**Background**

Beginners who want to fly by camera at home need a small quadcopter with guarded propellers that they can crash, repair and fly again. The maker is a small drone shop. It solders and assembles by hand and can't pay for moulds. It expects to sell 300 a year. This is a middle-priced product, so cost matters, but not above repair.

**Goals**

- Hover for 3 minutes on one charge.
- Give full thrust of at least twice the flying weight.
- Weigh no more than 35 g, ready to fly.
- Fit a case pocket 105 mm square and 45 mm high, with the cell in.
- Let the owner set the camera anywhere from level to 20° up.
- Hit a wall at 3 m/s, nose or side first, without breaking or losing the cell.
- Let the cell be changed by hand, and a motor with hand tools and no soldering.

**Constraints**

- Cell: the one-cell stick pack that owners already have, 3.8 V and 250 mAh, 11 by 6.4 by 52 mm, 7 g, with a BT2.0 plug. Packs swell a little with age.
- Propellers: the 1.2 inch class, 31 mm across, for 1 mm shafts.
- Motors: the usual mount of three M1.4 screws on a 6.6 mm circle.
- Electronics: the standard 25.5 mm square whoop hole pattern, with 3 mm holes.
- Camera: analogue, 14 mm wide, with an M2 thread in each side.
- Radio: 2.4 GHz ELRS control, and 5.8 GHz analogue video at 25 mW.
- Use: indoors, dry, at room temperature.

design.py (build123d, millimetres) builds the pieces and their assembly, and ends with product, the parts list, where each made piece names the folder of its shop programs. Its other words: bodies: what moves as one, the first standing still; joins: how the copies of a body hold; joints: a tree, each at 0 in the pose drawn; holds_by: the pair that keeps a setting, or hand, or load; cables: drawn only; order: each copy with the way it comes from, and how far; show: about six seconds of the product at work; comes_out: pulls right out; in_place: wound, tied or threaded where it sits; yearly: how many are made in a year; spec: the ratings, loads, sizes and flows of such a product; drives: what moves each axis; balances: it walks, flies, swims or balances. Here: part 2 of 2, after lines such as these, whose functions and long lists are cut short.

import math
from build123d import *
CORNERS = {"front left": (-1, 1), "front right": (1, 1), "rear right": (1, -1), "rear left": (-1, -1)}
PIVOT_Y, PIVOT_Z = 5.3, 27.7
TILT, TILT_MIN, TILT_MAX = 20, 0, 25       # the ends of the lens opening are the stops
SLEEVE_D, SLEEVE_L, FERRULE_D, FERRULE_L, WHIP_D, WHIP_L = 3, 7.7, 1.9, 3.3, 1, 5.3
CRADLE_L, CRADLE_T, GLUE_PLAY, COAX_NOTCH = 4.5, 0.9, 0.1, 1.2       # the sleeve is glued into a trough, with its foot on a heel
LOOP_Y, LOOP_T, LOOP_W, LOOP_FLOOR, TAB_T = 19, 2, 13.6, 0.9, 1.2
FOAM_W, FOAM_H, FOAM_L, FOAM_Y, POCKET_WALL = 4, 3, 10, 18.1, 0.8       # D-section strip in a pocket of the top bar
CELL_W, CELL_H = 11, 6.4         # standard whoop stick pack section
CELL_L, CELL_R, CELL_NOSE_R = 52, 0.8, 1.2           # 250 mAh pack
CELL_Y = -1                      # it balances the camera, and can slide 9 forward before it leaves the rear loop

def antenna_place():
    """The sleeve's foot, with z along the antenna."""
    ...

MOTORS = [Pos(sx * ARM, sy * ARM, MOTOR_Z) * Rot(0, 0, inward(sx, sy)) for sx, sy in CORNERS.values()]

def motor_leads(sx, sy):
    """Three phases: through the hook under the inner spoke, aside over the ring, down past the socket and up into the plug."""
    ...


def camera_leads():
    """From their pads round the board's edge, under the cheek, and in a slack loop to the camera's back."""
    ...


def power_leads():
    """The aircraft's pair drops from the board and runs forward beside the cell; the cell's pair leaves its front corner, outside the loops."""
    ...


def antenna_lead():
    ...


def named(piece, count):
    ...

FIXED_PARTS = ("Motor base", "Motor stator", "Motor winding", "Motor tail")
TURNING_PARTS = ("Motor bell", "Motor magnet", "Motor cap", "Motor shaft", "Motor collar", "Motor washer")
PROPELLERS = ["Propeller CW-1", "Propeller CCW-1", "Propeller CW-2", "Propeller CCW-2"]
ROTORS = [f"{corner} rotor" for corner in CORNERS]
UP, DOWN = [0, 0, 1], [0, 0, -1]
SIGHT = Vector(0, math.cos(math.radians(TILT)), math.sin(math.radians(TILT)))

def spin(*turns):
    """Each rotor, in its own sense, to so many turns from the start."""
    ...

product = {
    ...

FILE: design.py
    "joints": [
        *[{"name": rotor, "type": "hinge", "on": "frame", "moves": rotor, "at": list(place.position), "axis": UP} for rotor, place in zip(ROTORS, MOTORS)],
        # Both camera screws are locked in the camera and turn with it; the cheeks rub between their heads and the case.
        {"name": "camera tilt", "type": "hinge", "on": "frame", "moves": "camera", "at": [0, PIVOT_Y, PIVOT_Z], "axis": [1, 0, 0],
         "range": [TILT_MIN - TILT, TILT_MAX - TILT], "holds_by": ["Camera screw-1", "Canopy-1"]},
        # The foam strips press the cell onto the flat floors of the loops, and hold it by about 9 N of friction. Unplugged, it pulls out forward.
        {"name": "cell change", "type": "slide", "on": "frame", "moves": "cell", "at": [0, CELL_Y, LOOP_FLOOR + CELL_H / 2], "axis": [0, 1, 0],
         "range": [0, CELL_L], "comes_out": True, "holds_by": ["Battery foam-1", "Cell-1"]},
    ],
    # 22000 KV gives 0.43 mN m an ampere over the 0.3 A of idling: 2 A steady, 3 A peak. At 55000 rpm a propeller asks 1 mN m and lifts 23 g.
    "drives": [{"joint": rotor, "by": [f"Motor stator-{k + 1}", f"Motor magnet-{k + 1}"], "rated": 0.00073, "peak": 0.00116, "speed": 330000} for k, rotor in enumerate(ROTORS)],
    "balances": True,            # it flies
    # Rails: VBAT, 3.8 V (4.35 full) and 14 A at full throttle, from the cell through the BT2.0 plugs and two 22 AWG leads to J1 and J2,
    # and back through the shunt R14; +5V, 0.6 A, from boost converter U1 behind the 2 A fuse F1, which carries 1.1 A from a cell at 3.1 V.
    # +5V feeds the camera (0.1 A), the video amplifier U8 (0.15 A), and regulators U2 for +3V3 (0.25 A) and U3 for VTX_3V3 (0.1 A).
    # Rotors 1 to 4: controllers U11 to U14, each with six 12 A MOSFETs, to sockets J11 to J14 and three 30 AWG leads; 3.2 A at full
    # throttle, and 8.7 A into a blocked propeller until its controller finds the stall and cuts it.
    # They have no brake or encoder: each controller reads its idle phase. Gyroscope U5 is on the board, on +3V3.
    # Camera: +5V, ground and video on pads J4 to J6, by three 0.7 mm leads. Transmitter U7 and U8, 25 mW: socket J7 and the coaxial lead.
    # Receiver U9 and U10: the wire aerial on J8. Disarming or loss of the link stops the drives; the plug isolates the cell.
    # As is usual on such aircraft, the drives have no fuse and the cell no protection board: the controller reads the cell's volts through
    # R5 and R6 and its current through U15, and warns the pilot. The cell is charged off the aircraft; the service socket feeds only +5V, through D2.
    "cables": [*[wire for corner in CORNERS.values() for wire in motor_leads(*corner)], *camera_leads(), *power_leads(), antenna_lead()],
    "order": [
        # The camera's and the battery's leads are soldered on here. The motors are plugged in before they and the board go onto the frame.
        {"group": "board", "steps": [
            {"put": ["Flight board-1"]},
            {"put": [*named("Motor socket", 4), "Service socket-1"], "from": DOWN, "travel": 10},
            {"put": ["Antenna socket-1", "Receiver aerial-1"], "from": UP, "travel": 10},
            {"put": ["Lead seal-1"], "in_place": "poured"},
            {"put": named("Grommet", 4), "from": UP, "travel": 10},
            {"put": named("Grommet spacer", 4), "from": UP, "travel": 10},
            {"put": named("Motor plug", 4), "from": DOWN, "travel": 10}]},
        {"put": ["Frame-1"]},
        # Each motor goes into its cage between two spokes, so that its leads lie over the ring; then they are pushed into their hook.
        *[{"put": [f"{part}-{k + 1}" for part in FIXED_PARTS + TURNING_PARTS] + [f"Motor bush-{2 * k + 1}", f"Motor bush-{2 * k + 2}"], "from": DOWN, "travel": 30} for k in range(4)],
        {"put": named("Motor screw", 12), "from": UP, "travel": 10},
        {"put": ["@board"], "from": UP, "travel": 30},
        {"put": named("Board screw", 4), "from": UP, "travel": 20},
        {"group": "head", "steps": [
            {"put": ["Canopy-1"]},
            # The antenna goes through its hole from inside, whip first, and is laid into its trough.
            {"put": ["Antenna sleeve-1", "Antenna whip-1"], "path": [list(antenna_place().y_axis.direction * (SLEEVE_D / 2 + GLUE_PLAY)), list(antenna_place().z_axis.direction * -20)]},
            {"put": ["Camera-1", "Camera glass-1"], "path": [list(SIGHT * -7), [0, 0, -25]]},
            {"put": ["Camera screw-1"], "from": [1, 0, 0], "travel": 10},
            {"put": ["Camera screw-2"], "from": [-1, 0, 0], "travel": 10},
            {"put": ["Camera plug-1"], "path": [list(SIGHT * -4), [0, 0, -25]]}]},
        {"put": ["@head"], "from": UP, "travel": 30},
        {"put": ["Antenna plug-1"], "from": UP, "travel": 20},
        # The aircraft is turned over and held by its canopy; each holder lies in place by its ears while its screw is driven.
        *[step for k in (1, 2) for step in (
            {"group": f"holder {k}", "steps": [{"put": [f"Battery holder-{k}"]}, {"put": [f"Battery foam-{k}"], "path": [[0, 0, -FOAM_H], [0, 10, 0]]}]},
            {"put": [f"@holder {k}"], "from": DOWN, "travel": 15},
            {"put": [f"Holder screw-{k}"], "from": DOWN, "travel": 15})],
        {"put": PROPELLERS, "from": DOWN, "travel": 15},
        # The cell goes in from the front, blank end first, so that its leads pass through no loop.
        {"put": ["Cell-1"], "from": [0, 1, 0], "travel": 70},
        {"put": ["Power plug-1"], "from": DOWN, "travel": 10},
        {"put": ["Cell plug-1"], "from": [0, 1, 0], "travel": 10},
    ],
    "show": [
        {"move": {"camera tilt": TILT_MIN - TILT}, "seconds": 0.6},
        {"move": {"camera tilt": 0}, "seconds": 0.6},
        {"move": spin(1, 1, 1, 1), "seconds": 0.8, "steady": True},
        {"move": spin(5, 5, 5, 5), "seconds": 1.3, "steady": True},
        {"move": spin(7, 7, 9, 9), "seconds": 1, "steady": True},
        {"move": spin(11, 9, 11, 13), "seconds": 1, "steady": True},
        {"move": spin(15, 11, 15, 15), "seconds": 1, "steady": True},
    ],
    "spec": {"grams": 29, "size": [91.5, 91.5, None], "volts": 3.8, "watts": 13, "run_hours": 0.05},
}
